Hand-over note, visit to a drone rental firm

The customer hires out racing craft to clubs and flying schools. Beginners fly them into gates and the ground all day, and the firm's own people repair them between heats. They want 300 a year of a 5 inch stretched-X FPV racing quadcopter, delivered up to and including the power train. They fit propellers, flight controller, radio, camera and battery themselves.

What they need:
- Each rotor lifts 9.5 N. The craft carries 250 g of battery and flight equipment.
- As delivered, it weighs no more than 300 g.
- With propellers on, it fits a case bay 360 mm long and 300 mm wide. As delivered, it is no taller than 50 mm.
- It survives a 50 N upward knock at any one motor without staying bent.
- Crash damage to one corner of the frame must not scrap the rest. The repair is done at the track with hand tools and no soldering.
- Heats last two minutes, outdoors in dry weather, on grass and hard standing.

What it must fit:
- 127 mm propellers, held by M5 nuts.
- A four-cell pack, 16.8 V full and 35 mm wide, with an XT60 connector and a 20 mm strap.
- A flight controller on M3 screws in a 30.5 mm square. It and the video gear draw up to 1.5 A at 5 V and 0.5 A at 12 V.
- A camera mount at the front with two upright tabs 30.8 mm apart, each needing a slot 2 by 8 mm.

Price: they will sign if our cost stays under 250 euros a unit, with no more than 1,000 euros spent once on tooling. How and where we make it is up to us.

The designer's answer:

**What a crash asks of the frame**

Two loads matter. Full thrust is 9.5 N up at each motor, and it comes back thousands of times. The knock is 50 N up at one motor, and it sizes the frame. All four rotors together lift 38 N. A craft of about 0.5 kg with its payload weighs 5 N, so thrust is ample and the effort goes into surviving the ground.

I place the motors 144 mm apart across and 192 mm fore and aft. With 127 mm propellers that leaves 17 mm between tips side by side and 65 mm front to rear, which moves the rear pair further out of the front pair's wash. The case bay would allow about 233 mm fore and aft. That would put each motor 137 mm from the middle instead of 120 mm, and the same arm would see a quarter more stress in the knock.

**One plate or loose arms**

A one-piece X cut from thick sheet has the fewest parts and no joints to slip. But one bent corner scraps all of it, which the customer rules out. So I use four separate arms, clamped at their roots between a bottom plate and a smaller X-shaped clamp plate. Each arm has two M3 screws 22.5 mm apart.

For the arm material I compare three. A solid printed ASA arm of 12 by 4 mm would bend about 11 mm at full thrust, with a modulus of 2 GPa. Carbon laminate is lighter and stronger, but our shop cannot cut it and sending it out works against the price. Aluminium 7075-T6 routes well from sheet and needs no tooling, so all the frame plates and arms are made of it, anodised black.

The arm is 12 mm wide and 4 mm thick. Pockets 8 mm wide and 3 mm deep underneath leave a 1 mm top and two 2 mm walls. This section has a modulus of 13.6 mm³. The first pocket outside the clamp starts 66 mm from the motor, so the knock gives 50 × 66 / 13.6 = 243 MPa. That is about half of the yield stress. A common bending-grade aluminium under 200 MPa would stay bent. At full thrust the tip rises about 0.6 mm, even if I count the pocketed section all the way to the outer screw. The stress at full thrust is 46 MPa where that first pocket starts; even doubled at the pockets' corners, it stays below the alloy's fatigue strength of about 160 MPa.

The pockets save nearly 4 g an arm, 15 g in all. They also cost something. The inner screw sits 3 mm off the arm's centre line, so the arms are handed. With plain faces one arm could be turned over to serve both hands, but pockets on one face prevent it. The customer therefore stocks two kinds of arm. I accept that, because without the pockets my cautious mass sum would reach 285 g, too near the limit for an estimate.

**Clamping the arms without squeezing a board**

The knock levers on the two screws: 50 × 98.7 / 22.25 = 222 N at the outer one and 172 N at the inner one. The inner screws are also the flight-controller screws, on the 30.5 mm square. I could clamp the whole stack with the nylon spacers on top of the power board. At 0.1 N m these give about 170 N, so the root would be on the point of parting from the clamp plate, and all of that force would pass through the board.

Instead, a thin steel nut on each stack screw clamps the frame directly. At 0.7 N m it gives about 1,200 N. A printed ASA cap, 3 mm high, fits over the nut and carries the board. Above it, a 6 mm nylon spacer holds only the board. The 25 mm screw then has 8 mm free for the flight controller. The outer screws are M3 x 12 with lock nuts.

**Battery below, strap through the middle**

The electronics fill the top, so the pack hangs underneath. The strap lies on the bottom plate, in a lane 21.5 mm wide and 4 mm high between the arm roots, and drops through two slots. The screw heads stand 1.65 mm below the plate. A 3 mm EPDM cushion between them grips the pack and keeps it off the heads.

Across this lane only the two plates, both 1.2 mm thick, join the frame front to rear; I do not count on the power board. Their middles are 5.2 mm apart, so a knock 96 mm from the centre puts 4,800 / 5.2 = 920 N in each. If one 9 mm bar of the clamp plate took it all, it would see 85 MPa. A knock at one corner also bends and twists the plates across the lane, which I have not worked out.

**Rotors and current**

Lifting 9.5 N with a 127 mm disc takes 166 W in theory. At 60 % propeller efficiency it takes about 280 W, or 0.10 N m at 26,000 rpm. A bought 2205 outrunner of 2300 rpm per volt gives 4.15 mN m per ampere, so 0.112 N m at 27 A. No reducer is needed. The propeller sits on the bell's M5 stud, and two 3 x 8 x 4 mm bearings carry the shaft.

The motor screws are M3 x 8: 4 mm in the arm and 4 mm in the motor. A 10 mm screw would reach 6 mm into the motor, and above the holes the winding starts at 5.8 mm.

A single controller board for all four motors would tidy the wiring, but one burnt channel would scrap it. I put a separate 30 A controller on each arm, in the propeller's air. In a 27 A burst its 6 milliohm turn 4.4 W into heat; at the race mean of 10 A it is 0.6 W. Each sits on 3 mm acrylic foam tape, which keeps its underside off the metal. The power board makes the 5 V and 12 V supplies.

The XT60 feeds the power board through two 12 AWG leads. Plugging in a very stiff pack can ring to nearly twice its 16.8 V, or 33.6 V, past the controllers' 30 V transistors. So a 470 µF, 35 V capacitor lies behind the power board, on a strip of 1.6 mm foam tape, and two 20 AWG wires join it to the battery pads from below. Two 18 AWG wires run to each controller, passing either side of the arm's lock nut, and three 20 AWG wires go on to the motor.

**Building and mending it**

The boards, capacitor and wires are soldered as a harness on a jig, away from the foam and the printed caps. The boards are lacquered there too. Then the eight screws go up through the bottom plate, followed by arms, clamp plate, nuts, caps and foam. The harness comes down as one. The motors are screwed on from below, then come the nylon spacers and the cushion.

To change an arm, the mechanic takes off the flight controller and the nylon spacers, unscrews the motor and peels off that arm's controller. The wires are too short to lift the power board off its screws, so it is raised only about 3 mm with the cap. A thin spanner then holds the stack nut while the screw is turned out from below. The outer screw comes out the same way, and the arm slides out. No joint is unsoldered, but reaching the nut under the board is the slow part. A burnt motor does need soldering: three wires.

**Against the brief**

- Thrust of 9.5 N: to be tested on a stand; the torque margin is about a tenth.
- Payload of 250 g: met, with 38 N of lift against about 5 N of weight.
- Mass: met on estimate, to be weighed. My working figure is 228 g. A cautious sum of 132 g of motors, 75 g of metal frame and about 63 g of the rest gives some 270 g against 300 g.
- Size: met, 319 by 271 mm with propellers against 360 by 300 mm, and 41.2 mm high to the stud tips against 50 mm.
- Knock of 50 N: to be tested. The arm holds by calculation, at 243 MPa, but the twist of the plates across the strap's lane is not worked out, and must be before release. An arm yields near 100 N, so harder crashes will use up arms.
- Corner repair: to be tested. It needs only hand tools and no soldering, but the room for a spanner under the power board is tight.
- Two-minute heats outdoors: temperatures to be tested. Wet grass could short bare boards, so all five get a coat of protective lacquer once they are soldered, with the pads for the customer's own wires left clear; this adds a work step and makes a burnt motor slower to resolder. The clear pads stay open to the wet, so the customer must be asked to lacquer them after wiring.
- Propellers, pack, strap, flight-controller pattern and camera slots: met, with M5 studs and 17 mm between tips; an XT60 and 43.9 mm between the strap slots for the 35 mm pack; slots 28 mm long for the 20 mm strap; M3 screws in a 30.5 mm square; and camera slots 2 by 8 mm, 30.8 mm apart.
- The 5 V and 12 V supplies: to be tested under load.
- Cost: not costed. Routed sheet, printed caps, standard screws and bought motors serve it; the only form tool is a steel-rule die for the foam. Neither the 250 euros a unit at 300 a year nor the 1,000 euros of tooling, which must also cover the soldering jig, is shown until quotes are in.

Some weak spots remain. Bursts of 108 A exceed the plug's 60 A rating and must stay short; how short has to be found from the plug's heating and set as a limit in the flight controller. There is no fuse, so a short lasts until the plug is pulled; whether the battery lead needs one is still to be settled with the customer. The capacitor should damp the ringing when a very stiff pack is plugged in, but the peak has to be measured before I release the craft. The free plug reaches under the rear right propeller and has to be tied down. The arms should ring at about 110 Hz, which the rotors pass at 6,600 rpm, below hover; that needs a flight test.

design.py (build123d, millimetres) builds the pieces and their assembly, and ends with product, the parts list, where each made piece names the folder of its shop programs. Its other words: bodies: what moves as one, the first standing still; joins: how the copies of a body hold; joints: a tree, each at 0 in the pose drawn; cables: drawn only; order: each copy with the way it comes from, and how far; show: about six seconds of the product at work; yearly: how many are made in a year; spec: the ratings, loads, sizes and flows of such a product; drives: what moves each axis; tools: tool points with their payload; balances: it walks, flies, swims or balances.

FILE: design.py
"""Five-inch stretched-X FPV racing quadcopter, built up to the power train.

Frame, power board, battery lead, capacitor, four speed controllers and four motors. The free ends of the stack screws, the
signal pads, the camera plate slots, the strap slots and the M5 studs wait for the pilot's own equipment.
"""

from math import acos, atan2, cos, degrees, hypot, radians, sin, sqrt

from build123d import *


# Layout: camera end toward -y, battery lead toward +y
MOTOR_X, MOTOR_Y = 72, 96
MOTOR_RADIUS = hypot(MOTOR_X, MOTOR_Y)  # 240 mm motor diagonal
ARM_ANGLE = atan2(MOTOR_Y, MOTOR_X)
CORNERS = [(-1, 1), (-1, -1), (1, -1), (1, 1)]  # rear right, front right, front left, rear left, as the pilot flies it
STACK = 30.5  # standard M3 flight-controller pattern
STACK_X = STACK_Y = STACK / 2
BOLT_RADIUS = 43.6  # outer arm screws, on the arms' centre lines
BOLT_X, BOLT_Y = BOLT_RADIUS * cos(ARM_ANGLE), BOLT_RADIUS * sin(ARM_ANGLE)
SCREW_HOLE = 3.2  # ISO 273 fine, so that the arms keep their angle
LEAD_IN = 0.3

FRAME_SHEET = "aluminium 7075-T6"
PLATE_T = 1.2
ARM_T, ARM_W = 4, 12
POCKET_W, POCKET_DEPTH, POCKET_R = 8, 3, 2
POCKETS = [(26, 36), (54, 69), (70.5, 88), (89.5, 106)]  # from and to, along the arm from the craft's middle
ROOT_R = 7.25  # round the stack screw, on arm and clamp plate
BLEND_R = 2
LOBE_R = 5
TIP_NOTCH_R = 5
SHAFT_OPENING = 8
MOUNT_NEAR, MOUNT_FAR = 16, 19  # standard M3 cross of 22xx motors
MOUNT_ANGLE = 45

WAIST_W = 58.2
REAR_EDGE, FRONT_EDGE = 38.4, -44.8
TONGUE_W = 26.6  # between the centres of its corners
TONGUE_NOTCH_Y = -41.3
REAR_WINDOW, FRONT_WINDOW = 33, -24.7
WINDOW_R = 1.5
WEB_L = 38  # solid middle between the two windows
STRAP_SLOT_L, STRAP_SLOT_W, STRAP_SLOT_X = 28, 3.3, 23.6
STRAP_WAY = 21.5  # a 20 mm strap lies flat on the bottom plate, between the arms' roots
CUSHION_W, CUSHION_BAR, CUSHION_T = 36, 23, 3  # for a pack 35 wide
CAMERA_WINDOW_W, CAMERA_WINDOW_L, CAMERA_WINDOW_Y, CAMERA_WINDOW_R = 14.8, 8.4, -33.1, 1
TAB_SLOT_W, TAB_SLOT_L, TAB_SLOT_X, TAB_SLOT_Y = 2, 8, 15.4, -36.9  # for the camera's side plates
RELIEF_W, RELIEF_L = 1.6, 3.3

CLAMP_EDGE = 23
CLAMP_WAIST_R = 14
CLAMP_WINDOW_W, CLAMP_WINDOW_L, CLAMP_WINDOW_R = 14, 22, 4

# Screws, nuts and spacers
M3, M3_PITCH = 3, 0.5
HEAD_D, HEAD_H, HEAD_RIM, HEAD_TOP, KEY_AF, KEY_DEPTH = 5.7, 1.65, 0.25, 2.6, 2, 1.05  # ISO 7380
ARM_SCREW_L, STACK_SCREW_L, MOTOR_SCREW_L = 12, 25, 8
NUT_AF, NUT_HEX_H, NUT_H, NUT_COLLAR_D = 5.5, 2.4, 4, 5.2  # ISO 10511
INSERT_D, INSERT_DEPTH = 3.9, 0.3  # the nylon ring inside the collar
THIN_NUT_H = 1.5  # ISO 4035, inside each base spacer
BASE_SPACER_D, BASE_SPACER_H, BASE_SPACER_BORE = 8.5, 3, 3.4
NUT_ROOM_D, NUT_ROOM_H, BASE_SPACER_CHAMFER = 6.7, 2, 0.75
BOARD_SPACER_AF, BOARD_SPACER_H = 5.5, 6  # tapped M3 right through

# Power board
BOARD_T = 1.6
POWER_W, POWER_L, POWER_CHAMFER, POWER_HOLE = 36, 45.5, 1.5, 3.2
POWER_PAD_Y = 20.4
REAR_PAD_X = (8.5, 13.4)  # inner and outer pad of a rear speed controller
FRONT_PAD_X = (7, 12)
BATTERY_PAD_X, BATTERY_PAD_Y = 3.3, 20
SERIAL_PAD_X, SERIAL_PAD_Y, SERIAL_PITCH = 16.3, -1.2, 2.54
WIRE_HOLE, BATTERY_HOLE = 2, 3.8  # plated, under the solder

# Speed controller: x runs out along the arm, plus lies at +y
ESC_L, ESC_W, ESC_R = 28.4, 13.2, 0.5
ESC_RADIUS = 67.3
ESC_PAD_X = 12.2
ESC_PAD_Y = 4.6
THROTTLE_PAD_X, THROTTLE_PAD_Y = -12.6, 1.2
FOAM_L, FOAM_W, FOAM_T, FOAM_R = 20, 11, 3, 1  # ends short of the wire pads
REGULATOR_X, REGULATOR_Y, REGULATOR_ROOM = 1.6, -2.4, 5.2  # the tallest chip underneath stands in a notch of the foam

# Wires and solder
BATTERY_WIRE_D, SUPPLY_WIRE_D, PHASE_WIRE_D = 4.4, 2.2, 1.7  # 12, 18 and 20 AWG silicone
JOINT_D, JOINT_H, STRIPPED = 3, 2.2, 1  # the insulation stops that far short of the pad's middle
BATTERY_JOINT_D, BATTERY_JOINT_H, BATTERY_STRIPPED = 4.8, 3.8, 1.7
TINNING_D, TINNING_H = 1.3, 0.6  # on the signal pads that wait for their wires

# Motor 2205: z from its mounting face, leads toward -x
BELL_D = 27.9
FOOT_D, FLANGE_T, RIM_Z, RIM_TOP, RIM_W = 23.5, 4.5, 4.2, 5.8, 0.9
TUBE_D, TUBE_TOP, SHOULDER_D, TUBE_BORE = 9.6, 14, 10.8, 6.8
BASE_WINDOW_R, BASE_WINDOW_W, BASE_WINDOW_L = 9.4, 6.4, 5.4
LEAD_NOTCH_W, LEAD_NOTCH_H = 6.6, 3.4
STATOR_D, STATOR_H, STATOR_Z = 22, 5, 7.5
TEETH, TOOTH_W, YOKE_D, SHOE_T, SLOT_OPENING = 12, 2.2, 12.2, 0.7, 1.3
COIL_IN, COIL_OUT, COIL_THIN, COIL_THICK, COIL_HEAD = 6.3, 9.9, 0.45, 1.35, 1.3
JUMPER_R, JUMPER_T, TAIL_D, TAIL_R = 7.6, 0.8, 1.1, 8.6
MAGNETS, MAGNET_T, MAGNET_H, MAGNET_ARC, AIR_GAP = 14, 1.5, 6, 21, 0.25
RING_Z, RING_TOP, RING_T = 6.2, 13.8, 1.2
SPIGOT_H, CAP_RIM_H, CAP_TOP_D, CAP_TOP_Z, CAP_CROWN_Z = 0.8, 0.5, 22.8, 17, 17.8
CAP_ROOM_D, CAP_CEILING, HUB_D, HUB_NOSE_D = 24.2, 16.2, 7, 4.2
VENTS, VENT_ARC, VENT_W, VENT_R, VENT_FLOOR = 6, 28, 3.6, 13.4, 14.5
BELL_ANGLES = [3, 30, 33, 28]
CROWN_BEVEL_W, CROWN_BEVEL_H = 0.6, 0.3  # the turned ring round the bell's top
SEAT_D, SEAT_Z, STUD_ROOT = 10.2, 18.5, 0.3
STUD_D, STUD_PITCH, STUD_TOP, STUD_THREAD_L, STUD_NECK_D, STUD_NECK_L = 5, 0.8, 33, 8, 4.2, 1.2  # M5 propeller stud
STUD_CHAMFER, CENTRE_HOLE_D = 0.6, 1.4
SHAFT_D, SHAFT_END, SHAFT_TOP = 3, -1.2, 22.5
BEARING_D, BEARING_W, BEARING_Z = 8, 4, (1, 10)  # 693ZZ
INNER_RING_D, OUTER_RING_BORE, SHIELD_T, BALL_D, BALLS = 4.4, 6.6, 0.25, 1.5, 6
WASHER_D, WASHER_T = 4.6, 0.5
CLIP_D, CLIP_T, CLIP_GROOVE, CLIP_MOUTH = 6, 0.6, 2.3, 1.9  # DIN 6799
SLEEVE_IN, SLEEVE_OUT, LEAD_Z, LEAD_PITCH = 10.5, 19.5, 1.3, 1.75

# Battery plug, XT60 male: y from its wire face toward its mouth, minus on the bevelled side
PLUG_W, PLUG_H, PLUG_L, PLUG_BEVEL, PLUG_WALL, PLUG_DEPTH, PLUG_RECESS = 15.5, 8.1, 16, 2.6, 0.8, 8, 1
PANEL_W, PANEL_L, PANEL_DEPTH, PANEL_X, PANEL_Y = 10, 4.4, 0.3, -1.3, 3.4
PIN_D, PIN_PITCH, PIN_TIP, PIN_SLIT, CUP_D, CUP_BORE, CUP_L = 3.5, 7.2, 14, 0.4, 4.2, 3.2, 4
SHRINK_L, SHRINK_WALL, SHRINK_BULGE = 13, 0.35, 0.3
PLUG_AT, PLUG_YAW, PLUG_DROOP, PLUG_ROLL = (-10.6, 47.5, 13), 35, 15, 13

# Capacitor across the battery pads: it lies on the bottom plate's rear bar, under the battery leads, with its legs toward +x
CAPACITOR_D, CAPACITOR_L, CAPACITOR_LEGS = 8, 20, 3.5
CAPACITOR_X, CAPACITOR_Y = 6, 35  # the end with the legs
CAPACITOR_PAD_L, CAPACITOR_PAD_W, CAPACITOR_PAD_T, CAPACITOR_BED = 18, 4, 1.6, 1  # the tape is pressed to 1 mm under the can

# Heights: the craft stands on its battery cushion
BOTTOM_Z = CUSHION_T
ARM_Z = BOTTOM_Z + PLATE_T
ARM_TOP = ARM_Z + ARM_T
CLAMP_TOP = ARM_TOP + PLATE_T
POWER_Z = CLAMP_TOP + BASE_SPACER_H
POWER_TOP = POWER_Z + BOARD_T
ESC_Z = ARM_TOP + FOAM_T
ESC_TOP = ESC_Z + BOARD_T

UP = (Align.CENTER, Align.CENTER, Align.MIN)


def contour(discs):
    """The face inside lines and arcs that run anticlockwise round discs (x, y, r); a negative r is a hollow."""
    normals = []
    for (x0, y0, r0), (x1, y1, r1) in zip(discs, discs[1:] + discs[:1]):
        lean = (r0 - r1) / hypot(x1 - x0, y1 - y0)
        normals.append(atan2(y1 - y0, x1 - x0) - acos(round(lean) if abs(lean) > 1 - 1e-9 else lean))
    ends = [[Vector(x + r * cos(a), y + r * sin(a)) for a in (normals[k - 1], normals[k])] for k, (x, y, r) in enumerate(discs)]
    with BuildSketch(mode=Mode.PRIVATE) as face:
        with BuildLine():
            for k, (start, end) in enumerate(ends):
                TangentArc(start, end, tangent=(-sin(normals[k - 1]), cos(normals[k - 1])))
                if (start - ends[k - 1][1]).length > 1e-6:
                    Line(ends[k - 1][1], start)
        make_face()
    return face.sketch


def across_x(discs):
    return [(x, -y, r) for x, y, r in reversed(discs)]


def across_y(discs):
    return [(-x, y, r) for x, y, r in reversed(discs)]


def leg(hypotenuse, other):
    return sqrt(hypotenuse**2 - other**2)


def turned(points):
    """A half section (radius, z) to revolve about z."""
    with BuildSketch(Plane.XZ, mode=Mode.PRIVATE) as section:
        with BuildLine():
            Polyline(points, close=True)
        make_face()
    return section.sketch


def lead_in(part, holes, z):
    """The mouths of the screw holes at that height."""
    circles = part.edges().filter_by(GeomType.CIRCLE).filter_by_position(Axis.Z, z, z)
    return [e for e in circles if e.is_closed and any((e.arc_center - Vector(*h, z)).length < 0.01 for h in holes)]


STACK_HOLES = [(sx * STACK_X, sy * STACK_Y) for sx, sy in CORNERS]
BOLT_HOLES = [(sx * BOLT_X, sy * BOLT_Y) for sx, sy in CORNERS]
ARM_STACK_HOLE = (STACK_X * cos(ARM_ANGLE) + STACK_Y * sin(ARM_ANGLE) - MOTOR_RADIUS, STACK_Y * cos(ARM_ANGLE) - STACK_X * sin(ARM_ANGLE))
ARM_BOLT_HOLE = (BOLT_RADIUS - MOTOR_RADIUS, 0)
MOUNT_HOLES = [(d / 2 * cos(radians(MOUNT_ANGLE + 90 * k)), d / 2 * sin(radians(MOUNT_ANGLE + 90 * k))) for k, d in enumerate((MOUNT_NEAR, MOUNT_FAR) * 2)]
ESC_PADS = [(-ESC_PAD_X, side * ESC_PAD_Y) for side in (1, -1)] + [(ESC_PAD_X, k * ESC_PAD_Y) for k in (1, 0, -1)]
POWER_PADS = [(sx * x, sy * POWER_PAD_Y) for sx, sy in CORNERS for x in (REAR_PAD_X if sy > 0 else FRONT_PAD_X)]
BATTERY_PADS = [(side * BATTERY_PAD_X, BATTERY_PAD_Y) for side in (-1, 1)]  # plus, minus
SERIAL_PADS = [(SERIAL_PAD_X, SERIAL_PAD_Y + k * SERIAL_PITCH) for k in (-1, 0, 1)]
THROTTLE_PADS = [(THROTTLE_PAD_X, side * THROTTLE_PAD_Y) for side in (1, -1)]  # pulse, minus


def make_bottom_plate():
    """Lies under the arms; carries the battery strap and, on its tongue, the camera."""
    ear_r = ARM_W / 2
    inset = BOLT_X - WAIST_W / 2
    waist_r = (inset**2 + BOLT_Y**2 - ear_r**2) / (2 * (ear_r + inset))  # touches both ears
    rear_y = REAR_EDGE + BLEND_R
    right = [
        (TONGUE_W / 2, FRONT_EDGE + BLEND_R, BLEND_R),
        (BOLT_X - leg(ear_r + BLEND_R, TONGUE_NOTCH_Y + BOLT_Y), TONGUE_NOTCH_Y, -BLEND_R),
        (BOLT_X, -BOLT_Y, ear_r),
        (WAIST_W / 2 + waist_r, 0, -waist_r),
        (BOLT_X, BOLT_Y, ear_r),
        (BOLT_X - leg(ear_r + BLEND_R, rear_y - BOLT_Y), rear_y, -BLEND_R),
    ]
    apex = ear_r / cos(ARM_ANGLE)  # the windows' sides follow the arms
    with BuildPart() as plate:
        with BuildSketch():
            add(contour(right + across_y(right)))
        extrude(amount=PLATE_T)
        with BuildSketch() as windows:
            for edge, way in ((REAR_WINDOW, 1), (FRONT_WINDOW, -1)):
                near, far = [(y - apex) * MOTOR_X / MOTOR_Y for y in (WEB_L / 2, abs(edge))]
                Polygon((-way * near, way * WEB_L / 2), (way * near, way * WEB_L / 2), (way * far, edge), (-way * far, edge), align=None)
            fillet(windows.vertices(), WINDOW_R)
            with GridLocations(2 * STRAP_SLOT_X, 0, 2, 1):
                RectangleRounded(STRAP_SLOT_W, STRAP_SLOT_L, WINDOW_R)
            with Locations((0, CAMERA_WINDOW_Y)):
                RectangleRounded(CAMERA_WINDOW_W, CAMERA_WINDOW_L, CAMERA_WINDOW_R)
            with Locations((-TAB_SLOT_X, TAB_SLOT_Y), (TAB_SLOT_X, TAB_SLOT_Y)):
                Rectangle(TAB_SLOT_W, TAB_SLOT_L - RELIEF_W)
                with GridLocations(0, TAB_SLOT_L - RELIEF_W, 1, 2):
                    SlotOverall(RELIEF_L, RELIEF_W)
        extrude(amount=PLATE_T, mode=Mode.SUBTRACT)
        with Locations(STACK_HOLES + BOLT_HOLES):
            Hole(SCREW_HOLE / 2)
        chamfer(lead_in(plate, STACK_HOLES + BOLT_HOLES, 0), LEAD_IN)
    return plate.part


def make_arm():
    """Rear left and front right. Origin on the motor's axis, in the middle of the sheet."""
    half = ARM_W / 2
    lobe = MOUNT_FAR / 2 * cos(radians(MOUNT_ANGLE))
    side = [
        (lobe, lobe, LOBE_R),
        (0, lobe + leg(LOBE_R + BLEND_R, lobe), -BLEND_R),
        (-lobe, lobe, LOBE_R),
        (-lobe - leg(LOBE_R + BLEND_R, half + BLEND_R - lobe), half + BLEND_R, -BLEND_R),
    ]
    tip = (lobe + leg(LOBE_R + TIP_NOTCH_R, lobe), 0, -TIP_NOTCH_R)
    root = [
        (ARM_STACK_HOLE[0] - ROOT_R + half, 0, half),  # the roots stop short of each other
        (*ARM_STACK_HOLE, ROOT_R),
        (ARM_BOLT_HOLE[0], -half - BLEND_R, -BLEND_R),
    ]
    with BuildPart() as arm:
        with BuildSketch() as outline:
            add(contour([tip] + side + root + across_x(side)))
            with Locations((-MOTOR_RADIUS, 0)):
                Rectangle(WAIST_W, STRAP_WAY, rotation=-degrees(ARM_ANGLE), mode=Mode.SUBTRACT)
            fillet(outline.vertices().sort_by(Axis((0, 0, 0), (sin(ARM_ANGLE), cos(ARM_ANGLE), 0)))[:2], BLEND_R)
            Circle(SHAFT_OPENING / 2, mode=Mode.SUBTRACT)
            with PolarLocations((MOUNT_NEAR + MOUNT_FAR) / 4, 4, MOUNT_ANGLE):
                SlotCenterToCenter((MOUNT_FAR - MOUNT_NEAR) / 2, SCREW_HOLE, mode=Mode.SUBTRACT)
        extrude(amount=ARM_T / 2, both=True)
        with Locations(ARM_STACK_HOLE, ARM_BOLT_HOLE):
            Hole(SCREW_HOLE / 2)
        chamfer(lead_in(arm, [ARM_STACK_HOLE, ARM_BOLT_HOLE], -ARM_T / 2), LEAD_IN)
        with BuildSketch(Plane.XY.offset(-ARM_T / 2)):
            for start, end in POCKETS:
                with Locations(((start + end) / 2 - MOTOR_RADIUS, 0)):
                    RectangleRounded(end - start, POCKET_W, POCKET_R)
        extrude(amount=POCKET_DEPTH, mode=Mode.SUBTRACT)
    return arm.part


def make_mirrored_arm():
    """Rear right and front left."""
    with BuildPart() as arm:
        add(make_arm())
        mirror(about=Plane.XZ, mode=Mode.REPLACE)
    return arm.part


def make_clamp_plate():
    """The X that lies on the arms' roots."""
    finger_r, notch_y = ARM_W / 2, CLAMP_EDGE + BLEND_R
    finger = [
        (STACK_X, STACK_Y, ROOT_R),
        (BOLT_X, BOLT_Y, finger_r),
        ((notch_y * cos(ARM_ANGLE) - finger_r - BLEND_R) / sin(ARM_ANGLE), notch_y, -BLEND_R),
    ]
    right = across_x(finger) + [(STACK_X + leg(ROOT_R + CLAMP_WAIST_R, STACK_Y), 0, -CLAMP_WAIST_R)] + finger
    with BuildPart() as plate:
        with BuildSketch():
            add(contour(right + across_y(right)))
            RectangleRounded(CLAMP_WINDOW_W, CLAMP_WINDOW_L, CLAMP_WINDOW_R, mode=Mode.SUBTRACT)
        extrude(amount=PLATE_T)
        with Locations(STACK_HOLES + BOLT_HOLES):
            Hole(SCREW_HOLE / 2)
        chamfer(lead_in(plate, STACK_HOLES + BOLT_HOLES, 0), LEAD_IN)
    return plate.part


def make_base_spacer():
    """Cap over the stack nut: it keeps the power board off the frame, and its chamfer clears the nearest wire pad."""
    with BuildPart() as spacer:
        Cylinder(BASE_SPACER_D / 2, BASE_SPACER_H, align=UP)
        chamfer(spacer.edges().group_by(Axis.Z)[-1], BASE_SPACER_CHAMFER)
        Cylinder(NUT_ROOM_D / 2, NUT_ROOM_H, align=UP, mode=Mode.SUBTRACT)
        Hole(BASE_SPACER_BORE / 2)
    return spacer.part


def make_battery_cushion():
    """Self-adhesive rubber cross between the stack screws: it grips the pack and keeps it off their heads."""
    with BuildPart() as cushion:
        with BuildSketch() as cross:
            Rectangle(CUSHION_W, CUSHION_BAR)
            Rectangle(CUSHION_BAR, WEB_L)
            fillet(cross.vertices(), BLEND_R)
        extrude(amount=CUSHION_T)
    return cushion.part


def make_power_board():
    with BuildPart() as board:
        with BuildSketch() as outline:
            Rectangle(POWER_W, POWER_L)
            chamfer(outline.vertices(), POWER_CHAMFER)
        extrude(amount=BOARD_T)
        with Locations(STACK_HOLES):
            Hole(POWER_HOLE / 2)
        with Locations(POWER_PADS):
            Hole(WIRE_HOLE / 2)
        with Locations(BATTERY_PADS):
            Hole(BATTERY_HOLE / 2)
    return board.part


def make_speed_controller():
    with BuildPart() as board:
        with BuildSketch():
            RectangleRounded(ESC_L, ESC_W, ESC_R)
        extrude(amount=BOARD_T)
        with Locations(ESC_PADS):
            Hole(WIRE_HOLE / 2)
    return board.part


def make_foam_pad():
    """Double-sided acrylic foam tape, good for 120 C; the flat chips under the speed controller bed into it."""
    with BuildPart() as pad:
        with BuildSketch() as outline:
            Rectangle(FOAM_L, FOAM_W)
            with Locations((REGULATOR_X, REGULATOR_Y + REGULATOR_ROOM / 2)):
                Rectangle(REGULATOR_ROOM, FOAM_W, align=(Align.CENTER, Align.MAX), mode=Mode.SUBTRACT)
            fillet(outline.vertices(), FOAM_R)
        extrude(amount=FOAM_T)
    return pad.part


def button_screw(length):
    with BuildPart() as screw:
        with BuildSketch(Plane.XZ):
            with BuildLine():
                Polyline((HEAD_TOP / 2, HEAD_H), (0, HEAD_H), (0, -length), (M3 / 2 - LEAD_IN, -length), (M3 / 2, LEAD_IN - length), (M3 / 2, 0), (HEAD_D / 2, 0), (HEAD_D / 2, HEAD_RIM))
                RadiusArc((HEAD_D / 2, HEAD_RIM), (HEAD_TOP / 2, HEAD_H), -M3)
            make_face()
        revolve(axis=Axis.Z)
        with BuildSketch(Plane.XY.offset(HEAD_H)):
            RegularPolygon(KEY_AF / 2, 6, major_radius=False)
        extrude(amount=-KEY_DEPTH, mode=Mode.SUBTRACT)
    return screw.part


def make_arm_screw():
    return button_screw(ARM_SCREW_L)


def make_stack_screw():
    return button_screw(STACK_SCREW_L)


def make_motor_screw():
    return button_screw(MOTOR_SCREW_L)


def hexagon(across_flats, height):
    """A hexagon with turned ends."""
    with BuildPart(mode=Mode.PRIVATE) as body:
        Cylinder(0.59 * across_flats, height, align=UP)
        chamfer(body.edges().filter_by(GeomType.CIRCLE), 0.08 * across_flats)
        with BuildSketch():
            RegularPolygon(across_flats / 2, 6, major_radius=False)
        extrude(amount=height, mode=Mode.INTERSECT)
    return body.part


def make_lock_nut():
    with BuildPart() as nut:
        add(hexagon(NUT_AF, NUT_HEX_H))
        with Locations((0, 0, NUT_HEX_H)):
            Cylinder(NUT_COLLAR_D / 2, NUT_H - NUT_HEX_H, align=UP)
        fillet(nut.edges().group_by(Axis.Z)[-1], 2 * LEAD_IN)
        with Locations((0, 0, NUT_H)):
            CounterBoreHole(M3 / 2, INSERT_D / 2, INSERT_DEPTH)
    return nut.part


def make_stack_nut():
    with BuildPart() as nut:
        add(hexagon(NUT_AF, THIN_NUT_H))
        Hole(M3 / 2)
    return nut.part


def make_board_spacer():
    with BuildPart() as spacer:
        add(hexagon(BOARD_SPACER_AF, BOARD_SPACER_H))
        Hole(M3 / 2)
    return spacer.part


def make_motor_base():
    rim_r = BELL_D / 2
    with BuildPart() as base:
        section = [(BEARING_D / 2, 0), (FOOT_D / 2, 0), (rim_r, RIM_Z), (rim_r, RIM_TOP), (rim_r - RIM_W, RIM_TOP), (rim_r - RIM_W, FLANGE_T),
                   (SHOULDER_D / 2, FLANGE_T), (SHOULDER_D / 2, STATOR_Z), (TUBE_D / 2, STATOR_Z), (TUBE_D / 2, TUBE_TOP), (BEARING_D / 2, TUBE_TOP),
                   (BEARING_D / 2, BEARING_Z[1]), (TUBE_BORE / 2, BEARING_Z[1]), (TUBE_BORE / 2, BEARING_Z[0] + BEARING_W), (BEARING_D / 2, BEARING_Z[0] + BEARING_W)]
        revolve(turned(section), Axis.Z)
        with BuildSketch():
            with PolarLocations(BASE_WINDOW_R, 4):
                RectangleRounded(BASE_WINDOW_L, BASE_WINDOW_W, BLEND_R)
        extrude(amount=FLANGE_T, mode=Mode.SUBTRACT)
        with Locations((-rim_r, 0)):
            Box(2 * (rim_r - BASE_WINDOW_R), LEAD_NOTCH_W, LEAD_NOTCH_H, align=UP, mode=Mode.SUBTRACT)
        with Locations(MOUNT_HOLES):
            Cylinder(M3 / 2, FLANGE_T, align=UP, mode=Mode.SUBTRACT)
    return base.part


def make_motor_stator():
    """Stack of 0.2 mm laminations under green epoxy."""
    with BuildPart() as stator:
        with BuildSketch(Plane.XY.offset(STATOR_Z)):
            Circle(STATOR_D / 2)
            Circle(STATOR_D / 2 - SHOE_T, mode=Mode.SUBTRACT)
            with PolarLocations(STATOR_D / 2, TEETH, 180 / TEETH):
                Rectangle(4 * SHOE_T, SLOT_OPENING, mode=Mode.SUBTRACT)
            with PolarLocations(0, TEETH):
                Rectangle(STATOR_D / 2 - SHOE_T / 2, TOOTH_W, align=(Align.MIN, Align.CENTER))
            Circle(YOKE_D / 2)
            Circle(TUBE_D / 2, mode=Mode.SUBTRACT)
        extrude(amount=STATOR_H)
    return stator.part


def make_motor_winding():
    """Twelve coils, the ring of their links, and three tails that reach into the lead sleeve."""
    # Each coil is many turns of enamelled wire, and the three phases are insulated from each other
    with BuildPart() as coil:
        for radius, build in ((COIL_IN, COIL_THIN), (COIL_OUT, COIL_THICK)):
            with BuildSketch(Plane.YZ.offset(radius)):
                with Locations((0, STATOR_Z + STATOR_H / 2)):
                    RectangleRounded(TOOTH_W + 2 * build, STATOR_H + 2 * COIL_HEAD, COIL_HEAD)
        loft(ruled=True)
        with Locations((0, 0, STATOR_Z)):
            Box(STATOR_D, TOOTH_W, STATOR_H, align=UP, mode=Mode.SUBTRACT)
    jumper_z = STATOR_Z - COIL_HEAD - JUMPER_T / 2
    with BuildPart() as winding:
        with PolarLocations(0, TEETH):
            add(coil.part)
        with BuildSketch(Plane.XY.offset(jumper_z)):
            Circle(TAIL_R + TAIL_D)
            Circle(JUMPER_R, mode=Mode.SUBTRACT)
        extrude(amount=JUMPER_T)
        for k in (-1, 0, 1):
            with BuildLine():
                FilletPolyline((-TAIL_R, k * LEAD_PITCH, jumper_z + JUMPER_T / 2), (-TAIL_R, k * LEAD_PITCH, LEAD_Z), (-SLEEVE_IN - TAIL_D, k * LEAD_PITCH, LEAD_Z), radius=TAIL_D)
            with BuildSketch(Plane((-TAIL_R, k * LEAD_PITCH, jumper_z + JUMPER_T / 2))):
                Circle(TAIL_D / 2)
            sweep()
    return winding.part


def make_motor_sleeve():
    """Flat heat-shrink sleeve over the three leads."""
    bore = PHASE_WIRE_D + 0.2
    with BuildPart() as sleeve:
        with BuildSketch(Plane.YZ.offset(-SLEEVE_OUT)):
            with Locations((0, LEAD_Z)):
                SlotCenterToCenter(2 * LEAD_PITCH, 2 * LEAD_Z)
                SlotCenterToCenter(2 * LEAD_PITCH, bore, mode=Mode.SUBTRACT)
        extrude(amount=SLEEVE_OUT - SLEEVE_IN)
    return sleeve.part


BALL_CIRCLE_R = (INNER_RING_D + OUTER_RING_BORE) / 4


def make_bearing_outer_ring():
    """With its two shields."""
    with BuildPart() as ring:
        Cylinder(BEARING_D / 2, BEARING_W, align=UP)
        with Locations((0, 0, BEARING_W / 2)):
            Cylinder(OUTER_RING_BORE / 2, BEARING_W - 4 * SHIELD_T, mode=Mode.SUBTRACT)
            Torus(BALL_CIRCLE_R, BALL_D / 2 + 0.02, mode=Mode.SUBTRACT)
        with Locations((0, 0, 0), (0, 0, BEARING_W - SHIELD_T)):
            Cylinder(OUTER_RING_BORE / 2, SHIELD_T, align=UP, mode=Mode.SUBTRACT)
        Hole(INNER_RING_D / 2 + 0.05)
    return ring.part


def make_bearing_inner_ring():
    with BuildPart() as ring:
        Cylinder(INNER_RING_D / 2, BEARING_W, align=UP)
        with Locations((0, 0, BEARING_W / 2)):
            with PolarLocations(BALL_CIRCLE_R, BALLS):
                Sphere(BALL_D / 2)
        Hole(SHAFT_D / 2)
    return ring.part


CLIP_Z = BEARING_Z[0] - WASHER_T - CLIP_T


def make_motor_shaft():
    with BuildPart() as shaft:
        with Locations((0, 0, SHAFT_END)):
            Cylinder(SHAFT_D / 2, SHAFT_TOP - SHAFT_END, align=UP)
        chamfer(shaft.edges().filter_by(GeomType.CIRCLE), LEAD_IN)
        with BuildSketch(Plane.XY.offset(CLIP_Z)):
            Circle(SHAFT_D / 2)
            Circle(CLIP_GROOVE / 2, mode=Mode.SUBTRACT)
        extrude(amount=CLIP_T, mode=Mode.SUBTRACT)
    return shaft.part


def make_motor_washer():
    with BuildPart() as washer:
        with BuildSketch(Plane.XY.offset(CLIP_Z + CLIP_T)):
            Circle(WASHER_D / 2)
            Circle(SHAFT_D / 2 + 0.05, mode=Mode.SUBTRACT)
        extrude(amount=WASHER_T)
    return washer.part


def make_motor_clip():
    with BuildPart() as clip:
        with BuildSketch(Plane.XY.offset(CLIP_Z)):
            Circle(CLIP_D / 2)
            Circle(CLIP_GROOVE / 2, mode=Mode.SUBTRACT)
            Rectangle(CLIP_D, CLIP_MOUTH, align=(Align.MIN, Align.CENTER), mode=Mode.SUBTRACT)
        extrude(amount=CLIP_T)
    return clip.part


def make_motor_flux_ring():
    with BuildPart() as ring:
        with BuildSketch(Plane.XY.offset(RING_Z)):
            Circle(BELL_D / 2)
            Circle(BELL_D / 2 - RING_T, mode=Mode.SUBTRACT)
        extrude(amount=RING_TOP - RING_Z)
    return ring.part


def make_motor_magnet():
    inside, foot = STATOR_D / 2 + AIR_GAP, STATOR_Z + (STATOR_H - MAGNET_H) / 2
    with BuildPart() as magnet:
        revolve(turned([(inside, foot), (inside + MAGNET_T, foot), (inside + MAGNET_T, foot + MAGNET_H), (inside, foot + MAGNET_H)]), Axis.Z, MAGNET_ARC)
    return magnet.part


def make_motor_cap():
    """The bell's top, with its vents, the propeller's seat and the M5 stud."""
    rim_r, stud_r, neck_z = BELL_D / 2, STUD_D / 2, STUD_TOP - STUD_THREAD_L
    with BuildPart() as cap:
        section = [(SHAFT_D / 2, TUBE_TOP), (HUB_NOSE_D / 2, TUBE_TOP), (HUB_D / 2, CAP_CEILING), (CAP_TOP_D / 2, CAP_CEILING), (CAP_ROOM_D / 2, VENT_FLOOR),
                   (CAP_ROOM_D / 2, RING_TOP - SPIGOT_H), (rim_r - RING_T, RING_TOP - SPIGOT_H), (rim_r - RING_T, RING_TOP), (rim_r, RING_TOP), (rim_r, RING_TOP + CAP_RIM_H),
                   (CAP_TOP_D / 2, CAP_TOP_Z), (CAP_TOP_D / 2 - CROWN_BEVEL_W, CAP_TOP_Z + CROWN_BEVEL_H),
                   (SEAT_D / 2, CAP_CROWN_Z), (SEAT_D / 2, SEAT_Z), (stud_r + STUD_ROOT, SEAT_Z), (stud_r, SEAT_Z + STUD_ROOT),
                   (stud_r, neck_z - STUD_NECK_L - LEAD_IN), (STUD_NECK_D / 2, neck_z - STUD_NECK_L), (STUD_NECK_D / 2, neck_z - LEAD_IN), (stud_r, neck_z),
                   (stud_r, STUD_TOP - STUD_CHAMFER), (stud_r - STUD_CHAMFER, STUD_TOP), (CENTRE_HOLE_D / 2, STUD_TOP), (0, STUD_TOP - CENTRE_HOLE_D),
                   (0, SHAFT_TOP), (SHAFT_D / 2, SHAFT_TOP)]
        revolve(turned(section), Axis.Z)
        with BuildSketch(Plane.XY.offset(VENT_FLOOR)):
            for k in range(VENTS):
                SlotArc(Edge.make_circle(VENT_R, start_angle=360 / VENTS * k - VENT_ARC / 2, end_angle=360 / VENTS * k + VENT_ARC / 2), VENT_W)
        extrude(amount=SEAT_Z - VENT_FLOOR, mode=Mode.SUBTRACT)
    return cap.part


def make_plug_housing():
    with BuildPart() as housing:
        with BuildSketch(Plane.XZ) as face:
            Rectangle(PLUG_W, PLUG_H)
            chamfer(face.vertices().group_by(Axis.X)[-1], PLUG_BEVEL)
            fillet(face.vertices(), LEAD_IN)
        extrude(amount=-PLUG_L)
        for y, depth in ((PLUG_L, PLUG_DEPTH), (PLUG_RECESS, PLUG_RECESS)):  # the mouth, and the recess round the solder cups
            with BuildSketch(Plane.XZ.offset(-y)) as hollow:
                Rectangle(PLUG_W - 2 * PLUG_WALL, PLUG_H - 2 * PLUG_WALL)
                chamfer(hollow.vertices().group_by(Axis.X)[-1], PLUG_BEVEL - PLUG_WALL / 2)
            extrude(amount=depth, mode=Mode.SUBTRACT)
        with BuildSketch(Plane.XZ):
            with GridLocations(PIN_PITCH, 0, 2, 1):
                Circle(PIN_D / 2)
        extrude(amount=-PLUG_L, mode=Mode.SUBTRACT)
        with Locations((PANEL_X, PANEL_Y, PLUG_H / 2), (PANEL_X, PANEL_Y, -PLUG_H / 2)):
            Box(PANEL_W, PANEL_L, 2 * PANEL_DEPTH, mode=Mode.SUBTRACT)
    return housing.part


def make_plug_pin():
    """Slit pin along +z, solder cup along -z."""
    with BuildPart() as pin:
        section = [(0, -1), (CUP_BORE / 2, -1), (CUP_BORE / 2, -CUP_L), (CUP_D / 2, -CUP_L), (CUP_D / 2, 0), (PIN_D / 2, 0), (PIN_D / 2, PIN_TIP - STUD_CHAMFER), (PIN_D / 2 - STUD_CHAMFER, PIN_TIP), (0, PIN_TIP)]
        revolve(turned(section), Axis.Z)
        with Locations((0, 0, PIN_TIP)):
            with PolarLocations(0, 2, angular_range=180):
                Box(CUP_D, PIN_SLIT, PLUG_DEPTH + PIN_D, mode=Mode.SUBTRACT)
    return pin.part


def make_plug_sleeve():
    """Heat-shrink over the solder cup and the end of the lead, with a waist between them."""
    cup_r, wire_r = CUP_D / 2, BATTERY_WIRE_D / 2 + 0.05
    bore = [(cup_r, 0), (cup_r, -CUP_L), (wire_r, -CUP_L - 1), (wire_r, -SHRINK_L)]
    skin = [(r + SHRINK_WALL, z) for r, z in bore]
    with BuildPart() as sleeve:
        with BuildSketch(Plane.XZ):
            with BuildLine():
                Polyline(skin[0], *bore, *skin[:0:-1])
                SagittaArc(skin[0], skin[1], SHRINK_BULGE)
            make_face()
        revolve(axis=Axis.Z)
    return sleeve.part


def make_capacitor():
    """Upright on the end with its legs."""
    with BuildPart() as can:
        Cylinder(CAPACITOR_D / 2, CAPACITOR_L, align=UP)
        fillet(can.edges().filter_by(GeomType.CIRCLE), LEAD_IN)
    return can.part


def make_capacitor_pad():
    """Strip of double-sided acrylic foam tape, pressed hollow by the capacitor."""
    with BuildPart() as pad:
        Box(CAPACITOR_PAD_L, CAPACITOR_PAD_W, CAPACITOR_PAD_T, align=UP)
        with Locations((0, 0, CAPACITOR_BED + CAPACITOR_D / 2)):
            Cylinder(CAPACITOR_D / 2, CAPACITOR_L, rotation=(0, 90, 0), mode=Mode.SUBTRACT)
    return pad.part


def solder_bead(diameter, height, hole):
    """Covers the wire's end and fills the plated hole under it."""
    with BuildPart() as bead:
        Cylinder(diameter / 2, height, align=UP)
        fillet(bead.edges().group_by(Axis.Z)[-1], 0.47 * diameter)
        with Locations((0, 0, -BOARD_T)):
            Cylinder(hole / 2 - 0.02, BOARD_T, align=UP)
    return bead.part


def make_solder_joint():
    return solder_bead(JOINT_D, JOINT_H, WIRE_HOLE)


def make_battery_joint():
    return solder_bead(BATTERY_JOINT_D, BATTERY_JOINT_H, BATTERY_HOLE)


def make_tinning():
    with BuildPart() as dome:
        Cylinder(TINNING_D / 2, TINNING_H, align=UP)
        fillet(dome.edges().group_by(Axis.Z)[-1], 0.9 * TINNING_H)
    return dome.part

# Places
HEADINGS = [degrees(atan2(sy * MOTOR_Y, sx * MOTOR_X)) for sx, sy in CORNERS]
RAYS = [Rot(0, 0, heading) for heading in HEADINGS]
ARMS = [ray * Pos(MOTOR_RADIUS, 0, ARM_Z + ARM_T / 2) for ray in RAYS]
MOTORS = [ray * Pos(MOTOR_RADIUS, 0, ARM_TOP) for ray in RAYS]
BELLS = [Pos(sx * MOTOR_X, sy * MOTOR_Y, ARM_TOP) * Rot(0, 0, angle) for (sx, sy), angle in zip(CORNERS, BELL_ANGLES)]
ESCS = [ray * Pos(ESC_RADIUS, 0, ESC_Z) for ray in RAYS]
PLUG = Pos(PLUG_AT) * Rot(0, 0, PLUG_YAW) * Rot(-PLUG_DROOP, 0, 0) * Rot(0, PLUG_ROLL, 0)
PINS = [PLUG * Pos(side * PIN_PITCH / 2, PLUG_RECESS, 0) * Rot(-90, 0, 0) for side in (-1, 1)]  # plus, minus
CAPACITOR = Pos(CAPACITOR_X, CAPACITOR_Y, ARM_Z + CAPACITOR_BED + CAPACITOR_D / 2) * Rot(0, -90, 0)
FROM_BELOW = Rot(180, 0, 0)

if __name__ == "__main__":
    arm, arm_screw, stack_screw, motor_screw, lock_nut = make_arm(), make_arm_screw(), make_stack_screw(), make_motor_screw(), make_lock_nut()
    mirrored_arm, stack_nut = make_mirrored_arm(), make_stack_nut()
    base_spacer, board_spacer, speed_controller, foam_pad = make_base_spacer(), make_board_spacer(), make_speed_controller(), make_foam_pad()
    base, stator, winding, sleeve = make_motor_base(), make_motor_stator(), make_motor_winding(), make_motor_sleeve()
    outer_ring, inner_ring, shaft, washer, clip = make_bearing_outer_ring(), make_bearing_inner_ring(), make_motor_shaft(), make_motor_washer(), make_motor_clip()
    cap, flux_ring, magnet = make_motor_cap(), make_motor_flux_ring(), make_motor_magnet()
    pin, plug_sleeve, solder_joint, battery_joint, tinning = make_plug_pin(), make_plug_sleeve(), make_solder_joint(), make_battery_joint(), make_tinning()
    assembly = Compound(children=[
        Pos(0, 0, BOTTOM_Z) * make_bottom_plate(),  # Bottom plate-1
        make_battery_cushion(),  # Battery cushion-1
        *[place * arm for place in ARMS[1::2]],  # Arm
        *[place * mirrored_arm for place in ARMS[::2]],  # Mirrored arm
        Pos(0, 0, ARM_TOP) * make_clamp_plate(),  # Clamp plate-1
        *[Pos(x, y, BOTTOM_Z) * FROM_BELOW * arm_screw for x, y in BOLT_HOLES],  # Arm screw
        *[Pos(x, y, CLAMP_TOP) * lock_nut for x, y in BOLT_HOLES],  # Lock nut
        *[Pos(x, y, BOTTOM_Z) * FROM_BELOW * stack_screw for x, y in STACK_HOLES],  # Stack screw
        *[Pos(x, y, CLAMP_TOP) * stack_nut for x, y in STACK_HOLES],  # Stack nut
        *[Pos(x, y, CLAMP_TOP) * base_spacer for x, y in STACK_HOLES],  # Base spacer
        Pos(0, 0, POWER_Z) * make_power_board(),  # Power board-1
        *[Pos(x, y, POWER_TOP) * board_spacer for x, y in STACK_HOLES],  # Board spacer
        *[place * Pos(0, 0, -FOAM_T) * foam_pad for place in ESCS],  # Foam pad
        *[place * speed_controller for place in ESCS],  # Speed controller
        *[place * base for place in MOTORS],  # Motor base
        *[place * stator for place in MOTORS],  # Motor stator
        *[place * winding for place in MOTORS],  # Motor winding
        *[place * sleeve for place in MOTORS],  # Motor sleeve
        *[place * Pos(0, 0, z) * outer_ring for place in MOTORS for z in BEARING_Z],  # Bearing outer ring
        *[place * Pos(0, 0, z) * inner_ring for place in BELLS for z in BEARING_Z],  # Bearing inner ring
        *[place * shaft for place in BELLS],  # Motor shaft
        *[place * washer for place in BELLS],  # Motor washer
        *[place * clip for place in BELLS],  # Motor clip
        *[place * cap for place in BELLS],  # Motor cap
        *[place * flux_ring for place in BELLS],  # Motor flux ring
        *[place * Rot(0, 0, 360 / MAGNETS * k) * magnet for place in BELLS for k in range(MAGNETS)],  # Motor magnet
        *[place * Pos(x, y, -ARM_T) * FROM_BELOW * motor_screw for place in MOTORS for x, y in MOUNT_HOLES],  # Motor screw
        PLUG * make_plug_housing(),  # Plug housing-1
        *[place * pin for place in PINS],  # Plug pin
        *[place * plug_sleeve for place in PINS],  # Plug sleeve
        Pos(CAPACITOR_X - CAPACITOR_L / 2, CAPACITOR_Y, ARM_Z) * make_capacitor_pad(),  # Capacitor pad-1
        CAPACITOR * make_capacitor(),  # Capacitor-1
        *[Pos(x, y, POWER_TOP) * solder_joint for x, y in POWER_PADS],  # Solder joint
        *[place * Pos(x, y, BOARD_T) * solder_joint for place in ESCS for x, y in ESC_PADS],  # Solder joint
        *[Pos(x, y, POWER_TOP) * battery_joint for x, y in BATTERY_PADS],  # Battery joint
        *[Pos(x, y, POWER_TOP) * tinning for x, y in SERIAL_PADS],  # Tinning
        *[place * Pos(x, y, BOARD_T) * tinning for place in ESCS for x, y in THROTTLE_PADS],  # Tinning
    ])


def copies(piece, count, group=0):
    """The names of one group of that many copies."""
    return [f"{piece}-{group * count + k + 1}" for k in range(count)]


def point(place, *at):
    return (place * Pos(*at)).position


def cable(d, points, start, end):
    """A black silicone wire through the points, which leaves along start and arrives along end."""
    points = [Vector(p) for p in points]
    ways = [Vector(start)] + [(b - a).normalized() + (c - b).normalized() for a, b, c in zip(points, points[1:], points[2:])] + [Vector(end)]
    return {"d": d, "finish": "black rubber", "through": [["frame", list(p), list(way.normalized())] for p, way in zip(points, ways)]}


# The two supply wires of each arm cross once, and pass either side of its lock nut
UPPER_WIRE_START, UPPER_WIRE_WAY = (0.2, 1, 0.1), (16.2, 29.2, 16)
LOWER_WIRE_START, LOWER_WIRE_WAY = (0.65, 1, 0.1), [(14.5, 27.5, 13.4), (25, 30, 12.8), (31.5, 33.5, 13.4)]
BATTERY_WIRE_START = (0.1, 1, 0.3)
PHASE_SAG_X, PHASE_SAG_Y, PHASE_SAG_PITCH = 92.5, -1.8, 2.7


def supply_wires(k):
    (sx, sy), ray = CORNERS[k], RAYS[k]
    inner, outer = [(x, y + sy * STRIPPED, POWER_TOP + SUPPLY_WIRE_D / 2) for x, y in POWER_PADS[2 * k : 2 * k + 2]]
    ends = [point(ESCS[k], -ESC_PAD_X - STRIPPED, side * sx * sy * ESC_PAD_Y, BOARD_T + SUPPLY_WIRE_D / 2) for side in (1, -1)]
    upper_start, lower_start, upper, *lower = [(sx * x, sy * y, z) for x, y, z in [UPPER_WIRE_START, LOWER_WIRE_START, UPPER_WIRE_WAY] + LOWER_WIRE_WAY]
    outward = point(ray, 1, 0, 0)
    return [cable(SUPPLY_WIRE_D, [outer, upper, ends[0]], upper_start, outward), cable(SUPPLY_WIRE_D, [inner, *lower, ends[1]], lower_start, outward)]


def phase_wires(k):
    ray, outward = RAYS[k], point(RAYS[k], 1, 0, 0)
    return [cable(PHASE_WIRE_D, [
        point(ESCS[k], ESC_PAD_X + STRIPPED, n * ESC_PAD_Y, BOARD_T + PHASE_WIRE_D / 2),
        point(ray, ESC_RADIUS + ESC_L / 2 + 3, n * ESC_PAD_Y, ESC_TOP + PHASE_WIRE_D / 4),
        point(ray, PHASE_SAG_X, PHASE_SAG_Y + n * PHASE_SAG_PITCH, ARM_TOP + FOAM_T),
        point(MOTORS[k], -SLEEVE_OUT, n * LEAD_PITCH, LEAD_Z),
        point(MOTORS[k], -SLEEVE_IN - TAIL_D, n * LEAD_PITCH, LEAD_Z),
    ], outward, outward) for n in (1, 0, -1)]


def battery_wire(side, pin):
    along = point(pin, 0, 0, 1) - pin.position
    wire = cable(BATTERY_WIRE_D, [(side * BATTERY_PAD_X, BATTERY_PAD_Y + BATTERY_STRIPPED, POWER_TOP + BATTERY_WIRE_D / 2), point(pin, 0, 0, -SHRINK_L), point(pin, 0, 0, -CUP_L)], BATTERY_WIRE_START, along)
    wire["through"][1][2] = list(along)
    return wire


# From the capacitor's legs, round its end and under the power board; the bare tips turn up into the battery pads' holes
CAPACITOR_WIRE_WAYS = [[(9.2, 30, 9.9), (3, 25.5, 10.9)], [(12.5, 31, 9.9), (9.5, 25.5, 10.9)]]  # plus, minus
CAPACITOR_WIRE_END = (-0.8, -0.6, 0)


def capacitor_wire(side, way):
    leg_end = point(CAPACITOR, 0, side * CAPACITOR_LEGS / 2, 0)
    pad = (side * BATTERY_PAD_X, BATTERY_PAD_Y + STRIPPED, POWER_Z - PHASE_WIRE_D / 2)
    return cable(PHASE_WIRE_D, [leg_end, *way, pad], (1, 0, 0), CAPACITOR_WIRE_END)


ROTORS = ["rear right rotor", "front right rotor", "front left rotor", "rear left rotor"]
SPINS = [-1, 1, -1, 1]  # clockwise and anticlockwise in turn; all four are wired alike, and each speed controller is set to its way
MOTOR = "brushless outrunner motor 2205, 2300 KV, shaft 5, 16.8 V 27 A"
XT60 = "XT60 male battery plug, 60 A"
FIXED_PARTS = {"Motor base": 1, "Motor stator": 1, "Motor winding": 1, "Motor sleeve": 1, "Bearing outer ring": 2}
TURNING_PARTS = {"Motor cap": 1, "Motor flux ring": 1, "Motor magnet": MAGNETS, "Motor shaft": 1, "Bearing inner ring": 2, "Motor washer": 1, "Motor clip": 1}
ARM_COPIES = ["Mirrored arm-1", "Arm-1", "Mirrored arm-2", "Arm-2"]
THRUST = 9.5  # newtons from each motor with a 5 inch propeller: an arm gives 0.5 mm, and rings at about 110 Hz
KNOCK = 50  # newtons at one motor in a hard landing: 240 MPa in its arm, half of the yield stress
ABOVE, BELOW = [0, 0, 1], [0, 0, -1]


def parts(kinds, k):
    return [name for piece, count in kinds.items() for name in copies(piece, count, k)]


BEADS = copies("Solder joint", len(POWER_PADS) + 4 * len(ESC_PADS))
TINNINGS = copies("Tinning", len(SERIAL_PADS) + 4 * len(THROTTLE_PADS))


def share(names, first, each, k):
    """Those on speed controller k, where the first ones are the power board's."""
    return names[len(first) + k * len(each) :][: len(each)]


SOLDERED = {
    "Power board-1": BEADS[: len(POWER_PADS)] + TINNINGS[: len(SERIAL_PADS)] + copies("Battery joint", 2),
    **{board: share(BEADS, POWER_PADS, ESC_PADS, k) + share(TINNINGS, SERIAL_PADS, THROTTLE_PADS, k) for k, board in enumerate(copies("Speed controller", 4))},
}

product = {
    "name": "5 inch stretched-X FPV racing quadcopter",
    "yearly": 300,
    "pieces": {
        "Bottom plate": {"folder": "bottom_plate", "material": FRAME_SHEET, "finish": "black anodised"},
        "Arm": {"folder": "arm", "material": FRAME_SHEET, "finish": "black anodised"},
        "Mirrored arm": {"folder": "mirrored_arm", "material": FRAME_SHEET, "finish": "black anodised"},
        "Clamp plate": {"folder": "clamp_plate", "material": FRAME_SHEET, "finish": "black anodised"},
        "Base spacer": {"folder": "base_spacer", "material": "ASA", "finish": "black plastic"},
        "Battery cushion": {"folder": "battery_cushion", "material": "rubber EPDM", "finish": "black rubber"},
        "Foam pad": {"folder": "foam_pad", "material": "foam", "finish": "black foam"},
        "Power board": {"folder": "power_board", "material": "FR4", "finish": "black plastic"},
        "Speed controller": {"folder": "speed_controller", "material": "FR4", "finish": "black plastic"},
        "Arm screw": {"bought": f"ISO7380 M3x{ARM_SCREW_L}", "finish": "zinc steel"},
        "Stack screw": {"bought": f"ISO7380 M3x{STACK_SCREW_L}", "finish": "stainless steel"},
        "Motor screw": {"bought": f"ISO7380 M3x{MOTOR_SCREW_L}", "finish": "blackened steel"},  # fitted with medium threadlocker, which no join names
        "Lock nut": {"bought": "ISO10511 M3", "finish": "zinc steel"},
        "Stack nut": {"bought": "ISO4035 M3", "finish": "zinc steel"},  # fitted with medium threadlocker, which no join names
        "Board spacer": {"bought": "hexagon standoff M3 x 6, female-female, 5.5 across flats, nylon", "material": "PA6", "finish": "black plastic", "grams": 0.13,
                         "threads": [{"male": False, "d": M3, "pitch": M3_PITCH, "from": [0, 0, 0], "to": [0, 0, BOARD_SPACER_H]}]},
        "Motor base": {"bought": MOTOR, "material": "aluminium 7075-T6", "finish": "red anodised", "grams": 5.2,
                       "threads": [{"male": False, "d": M3, "pitch": M3_PITCH, "from": [x, y, 0], "to": [x, y, FLANGE_T]} for x, y in MOUNT_HOLES]},
        "Motor stator": {"bought": MOTOR, "material": "electrical steel", "finish": "#3f8f45 paint", "grams": 7.2},
        "Motor winding": {"bought": MOTOR, "material": "copper", "finish": "copper", "grams": 4.2},
        "Motor sleeve": {"bought": MOTOR, "material": "polyolefin", "finish": "black rubber", "grams": 0.05},
        "Bearing outer ring": {"bought": MOTOR, "material": "bearing steel 100Cr6", "finish": "steel", "grams": 0.5},
        "Bearing inner ring": {"bought": MOTOR, "material": "bearing steel 100Cr6", "finish": "steel", "grams": 0.3},
        "Motor shaft": {"bought": MOTOR, "material": "stainless steel 420", "finish": "steel", "grams": 1.3},
        "Motor washer": {"bought": MOTOR, "material": "brass", "finish": "brass", "grams": 0.04},
        "Motor clip": {"bought": MOTOR, "material": "spring steel", "finish": "steel", "grams": 0.08},
        "Motor cap": {"bought": MOTOR, "material": "aluminium 7075-T6", "finish": "black anodised", "grams": 3.1,
                      "threads": [{"male": True, "d": STUD_D, "pitch": STUD_PITCH, "from": [0, 0, STUD_TOP - STUD_THREAD_L], "to": [0, 0, STUD_TOP]}]},
        "Motor flux ring": {"bought": MOTOR, "material": "mild steel S235", "finish": "chrome", "grams": 6},
        "Motor magnet": {"bought": MOTOR, "material": "neodymium N52", "finish": "nickel", "grams": 0.3},
        "Plug housing": {"bought": XT60, "material": "PA6", "finish": "black plastic", "grams": 1.3},
        "Plug pin": {"bought": XT60, "material": "brass", "finish": "gold", "grams": 1.2},
        "Plug sleeve": {"bought": f"heat-shrink sleeve 6 mm, {SHRINK_L} long", "material": "polyolefin", "finish": "black rubber", "grams": 0.08},
        "Capacitor pad": {"folder": "capacitor_pad", "material": "foam", "finish": "black foam"},
        "Capacitor": {"bought": f"electrolytic capacitor 470 uF 35 V, low ESR, radial, {CAPACITOR_D} x {CAPACITOR_L}", "material": "aluminium", "finish": "black plastic", "grams": 2},
        "Solder joint": {"bought": "solder Sn96.5Ag3Cu0.5, bead on a wire pad", "material": "tin", "finish": "tin", "grams": 0.05},
        "Battery joint": {"bought": "solder Sn96.5Ag3Cu0.5, bead on a battery pad", "material": "tin", "finish": "tin", "grams": 0.25},
        "Tinning": {"bought": "solder Sn96.5Ag3Cu0.5, dome on a signal pad", "material": "tin", "finish": "tin", "grams": 0.005},
    },
    "bodies": {"frame": ["Bottom plate-1"], **{rotor: parts(TURNING_PARTS, k) for k, rotor in enumerate(ROTORS)}},
    "joins": [
        *[[f"Foam pad-{k}", other, "glue"] for k, arm in enumerate(ARM_COPIES, 1) for other in (arm, f"Speed controller-{k}")],  # the tape's own adhesive
        ["Battery cushion-1", "Bottom plate-1", "glue"],
        *[["Capacitor pad-1", other, "glue"] for other in ("Bottom plate-1", "Capacitor-1")],  # the tape's own adhesive
        *[[joint, board, "solder"] for board, joints in SOLDERED.items() for joint in joints],
        *[[f"Plug sleeve-{k}", f"Plug pin-{k}", "crimp"] for k in (1, 2)],  # shrunk on with hot air
    ],
    "joints": [{"name": rotor, "type": "hinge", "on": "frame", "moves": rotor, "at": list(place.position), "axis": ABOVE} for rotor, place in zip(ROTORS, MOTORS)],
    "drives": [{"joint": rotor, "by": [f"Motor stator-{k + 1}", f"Motor flux ring-{k + 1}"], "rated": 0.083, "peak": 0.112, "speed": 26000 * 6} for k, rotor in enumerate(ROTORS)],  # 4.15 mN m/A at 20 and 27 A
    "tools": [{"on": "Bottom plate-1", "at": [0, 0, BOTTOM_Z], "payload_kg": 0.25}],  # estimate: 170 g of battery and 80 g of flight equipment
    "balances": True,  # it flies only once propellers, flight controller and battery are fitted
    # Battery rail: four-cell pack, 16.8 V full, 40 A over a race and 108 A in bursts; XT60 and two 12 AWG leads to the power board, with 470 uF across its battery pads, then its shunt.
    # Motors: 27 A at most; each has its own 30 A speed controller, fed by two 18 AWG wires from the power board, and three 20 AWG phase wires.
    # Small rails, all on the power board: 5 V 1.5 A from its step-down converter and 12 V 0.5 A from its regulator, both on the pad row; 3.3 V 0.25 A for its chips.
    # Sensors: shunt and voltage divider, read on the power board; back EMF dividers, read on each speed controller, which has its own 12 V for the gates and 3.3 V.
    # There is no encoder, fan, fuse or stop button: the controllers brake electrically and stop without a throttle pulse, and pulling the plug cuts all.
    "cables": [*[battery_wire(side, pin) for side, pin in zip((-1, 1), PINS)], *[capacitor_wire(side, way) for side, way in zip((-1, 1), CAPACITOR_WIRE_WAYS)], *[wire for k in range(4) for wire in supply_wires(k) + phase_wires(k)]],
    "order": [
        # The harness is soldered aside, on a jig with a preheating plate, and is inspected on both faces before it meets any plastic
        # Its five boards are then lacquered, all but the pads that wait for the pilot's own wires
        {"group": "battery lead", "steps": [  # the plug hangs on its two wires, which are soldered into its cups before the sleeves go on
            {"put": ["Plug housing-1"] + copies("Plug pin", 2)},
            {"put": copies("Plug sleeve", 2), "from": list(point(PLUG, 0, -1, 0) - PLUG.position), "travel": 10}]},
        *[{"group": f"wired {board}", "steps": [{"put": [board]}, {"put": joints, "from": ABOVE, "travel": 10}]} for board, joints in SOLDERED.items()],
        {"put": ["Bottom plate-1"]},
        {"put": copies("Arm screw", 4) + copies("Stack screw", 4), "from": BELOW, "travel": 30},
        {"put": ARM_COPIES, "from": ABOVE, "travel": 30},
        {"put": ["Clamp plate-1"], "from": ABOVE, "travel": 25},
        {"put": copies("Lock nut", 4), "from": ABOVE, "travel": 10},  # 0.7 N m
        {"put": copies("Stack nut", 4), "from": ABOVE, "travel": 25},  # 0.7 N m: both screws of each arm clamp with 1200 N, and none of it passes a board
        {"put": copies("Base spacer", 4), "from": ABOVE, "travel": 25},
        {"put": copies("Foam pad", 4) + ["Capacitor pad-1"], "from": ABOVE, "travel": 10},
        # The harness comes down as one: power board, capacitor, plug, speed controllers and motors hang on each other's wires
        {"put": ["@wired Power board-1"], "from": ABOVE, "travel": 20},
        {"put": ["Capacitor-1"], "from": ABOVE, "travel": 20},
        {"put": ["@battery lead"], "from": ABOVE, "travel": 20},
        *[{"put": [f"@wired {board}"], "from": ABOVE, "travel": 10} for board in copies("Speed controller", 4)],
        *[step for k in range(4) for step in (
            {"put": parts(FIXED_PARTS, k) + parts(TURNING_PARTS, k), "from": ABOVE, "travel": 10},
            {"put": copies("Motor screw", 4, k), "from": BELOW, "travel": 12})],
        {"put": copies("Board spacer", 4), "from": ABOVE, "travel": 20},  # 0.1 N m; they hold only the board
        {"put": ["Battery cushion-1"], "from": BELOW, "travel": 10},
    ],
    "show": [
        *[{"move": {rotor: spin * 360}, "seconds": 0.7} for rotor, spin in zip(ROTORS, SPINS)],
        {"move": {rotor: spin * 2520 for rotor, spin in zip(ROTORS, SPINS)}, "seconds": 3.2, "steady": True},
    ],
    "spec": {
        "grams": 228,
        "volts": 16.8,
        "mates": [[cap, f"M{STUD_D}"] for cap in copies("Motor cap", 4)],  # for the propeller nuts
        "loads": [{"on": f"Motor base-{k + 1}", "newtons": THRUST, "way": ABOVE} for k in range(4)] + [{"on": "Motor base-2", "newtons": KNOCK, "way": ABOVE}],
    },
}
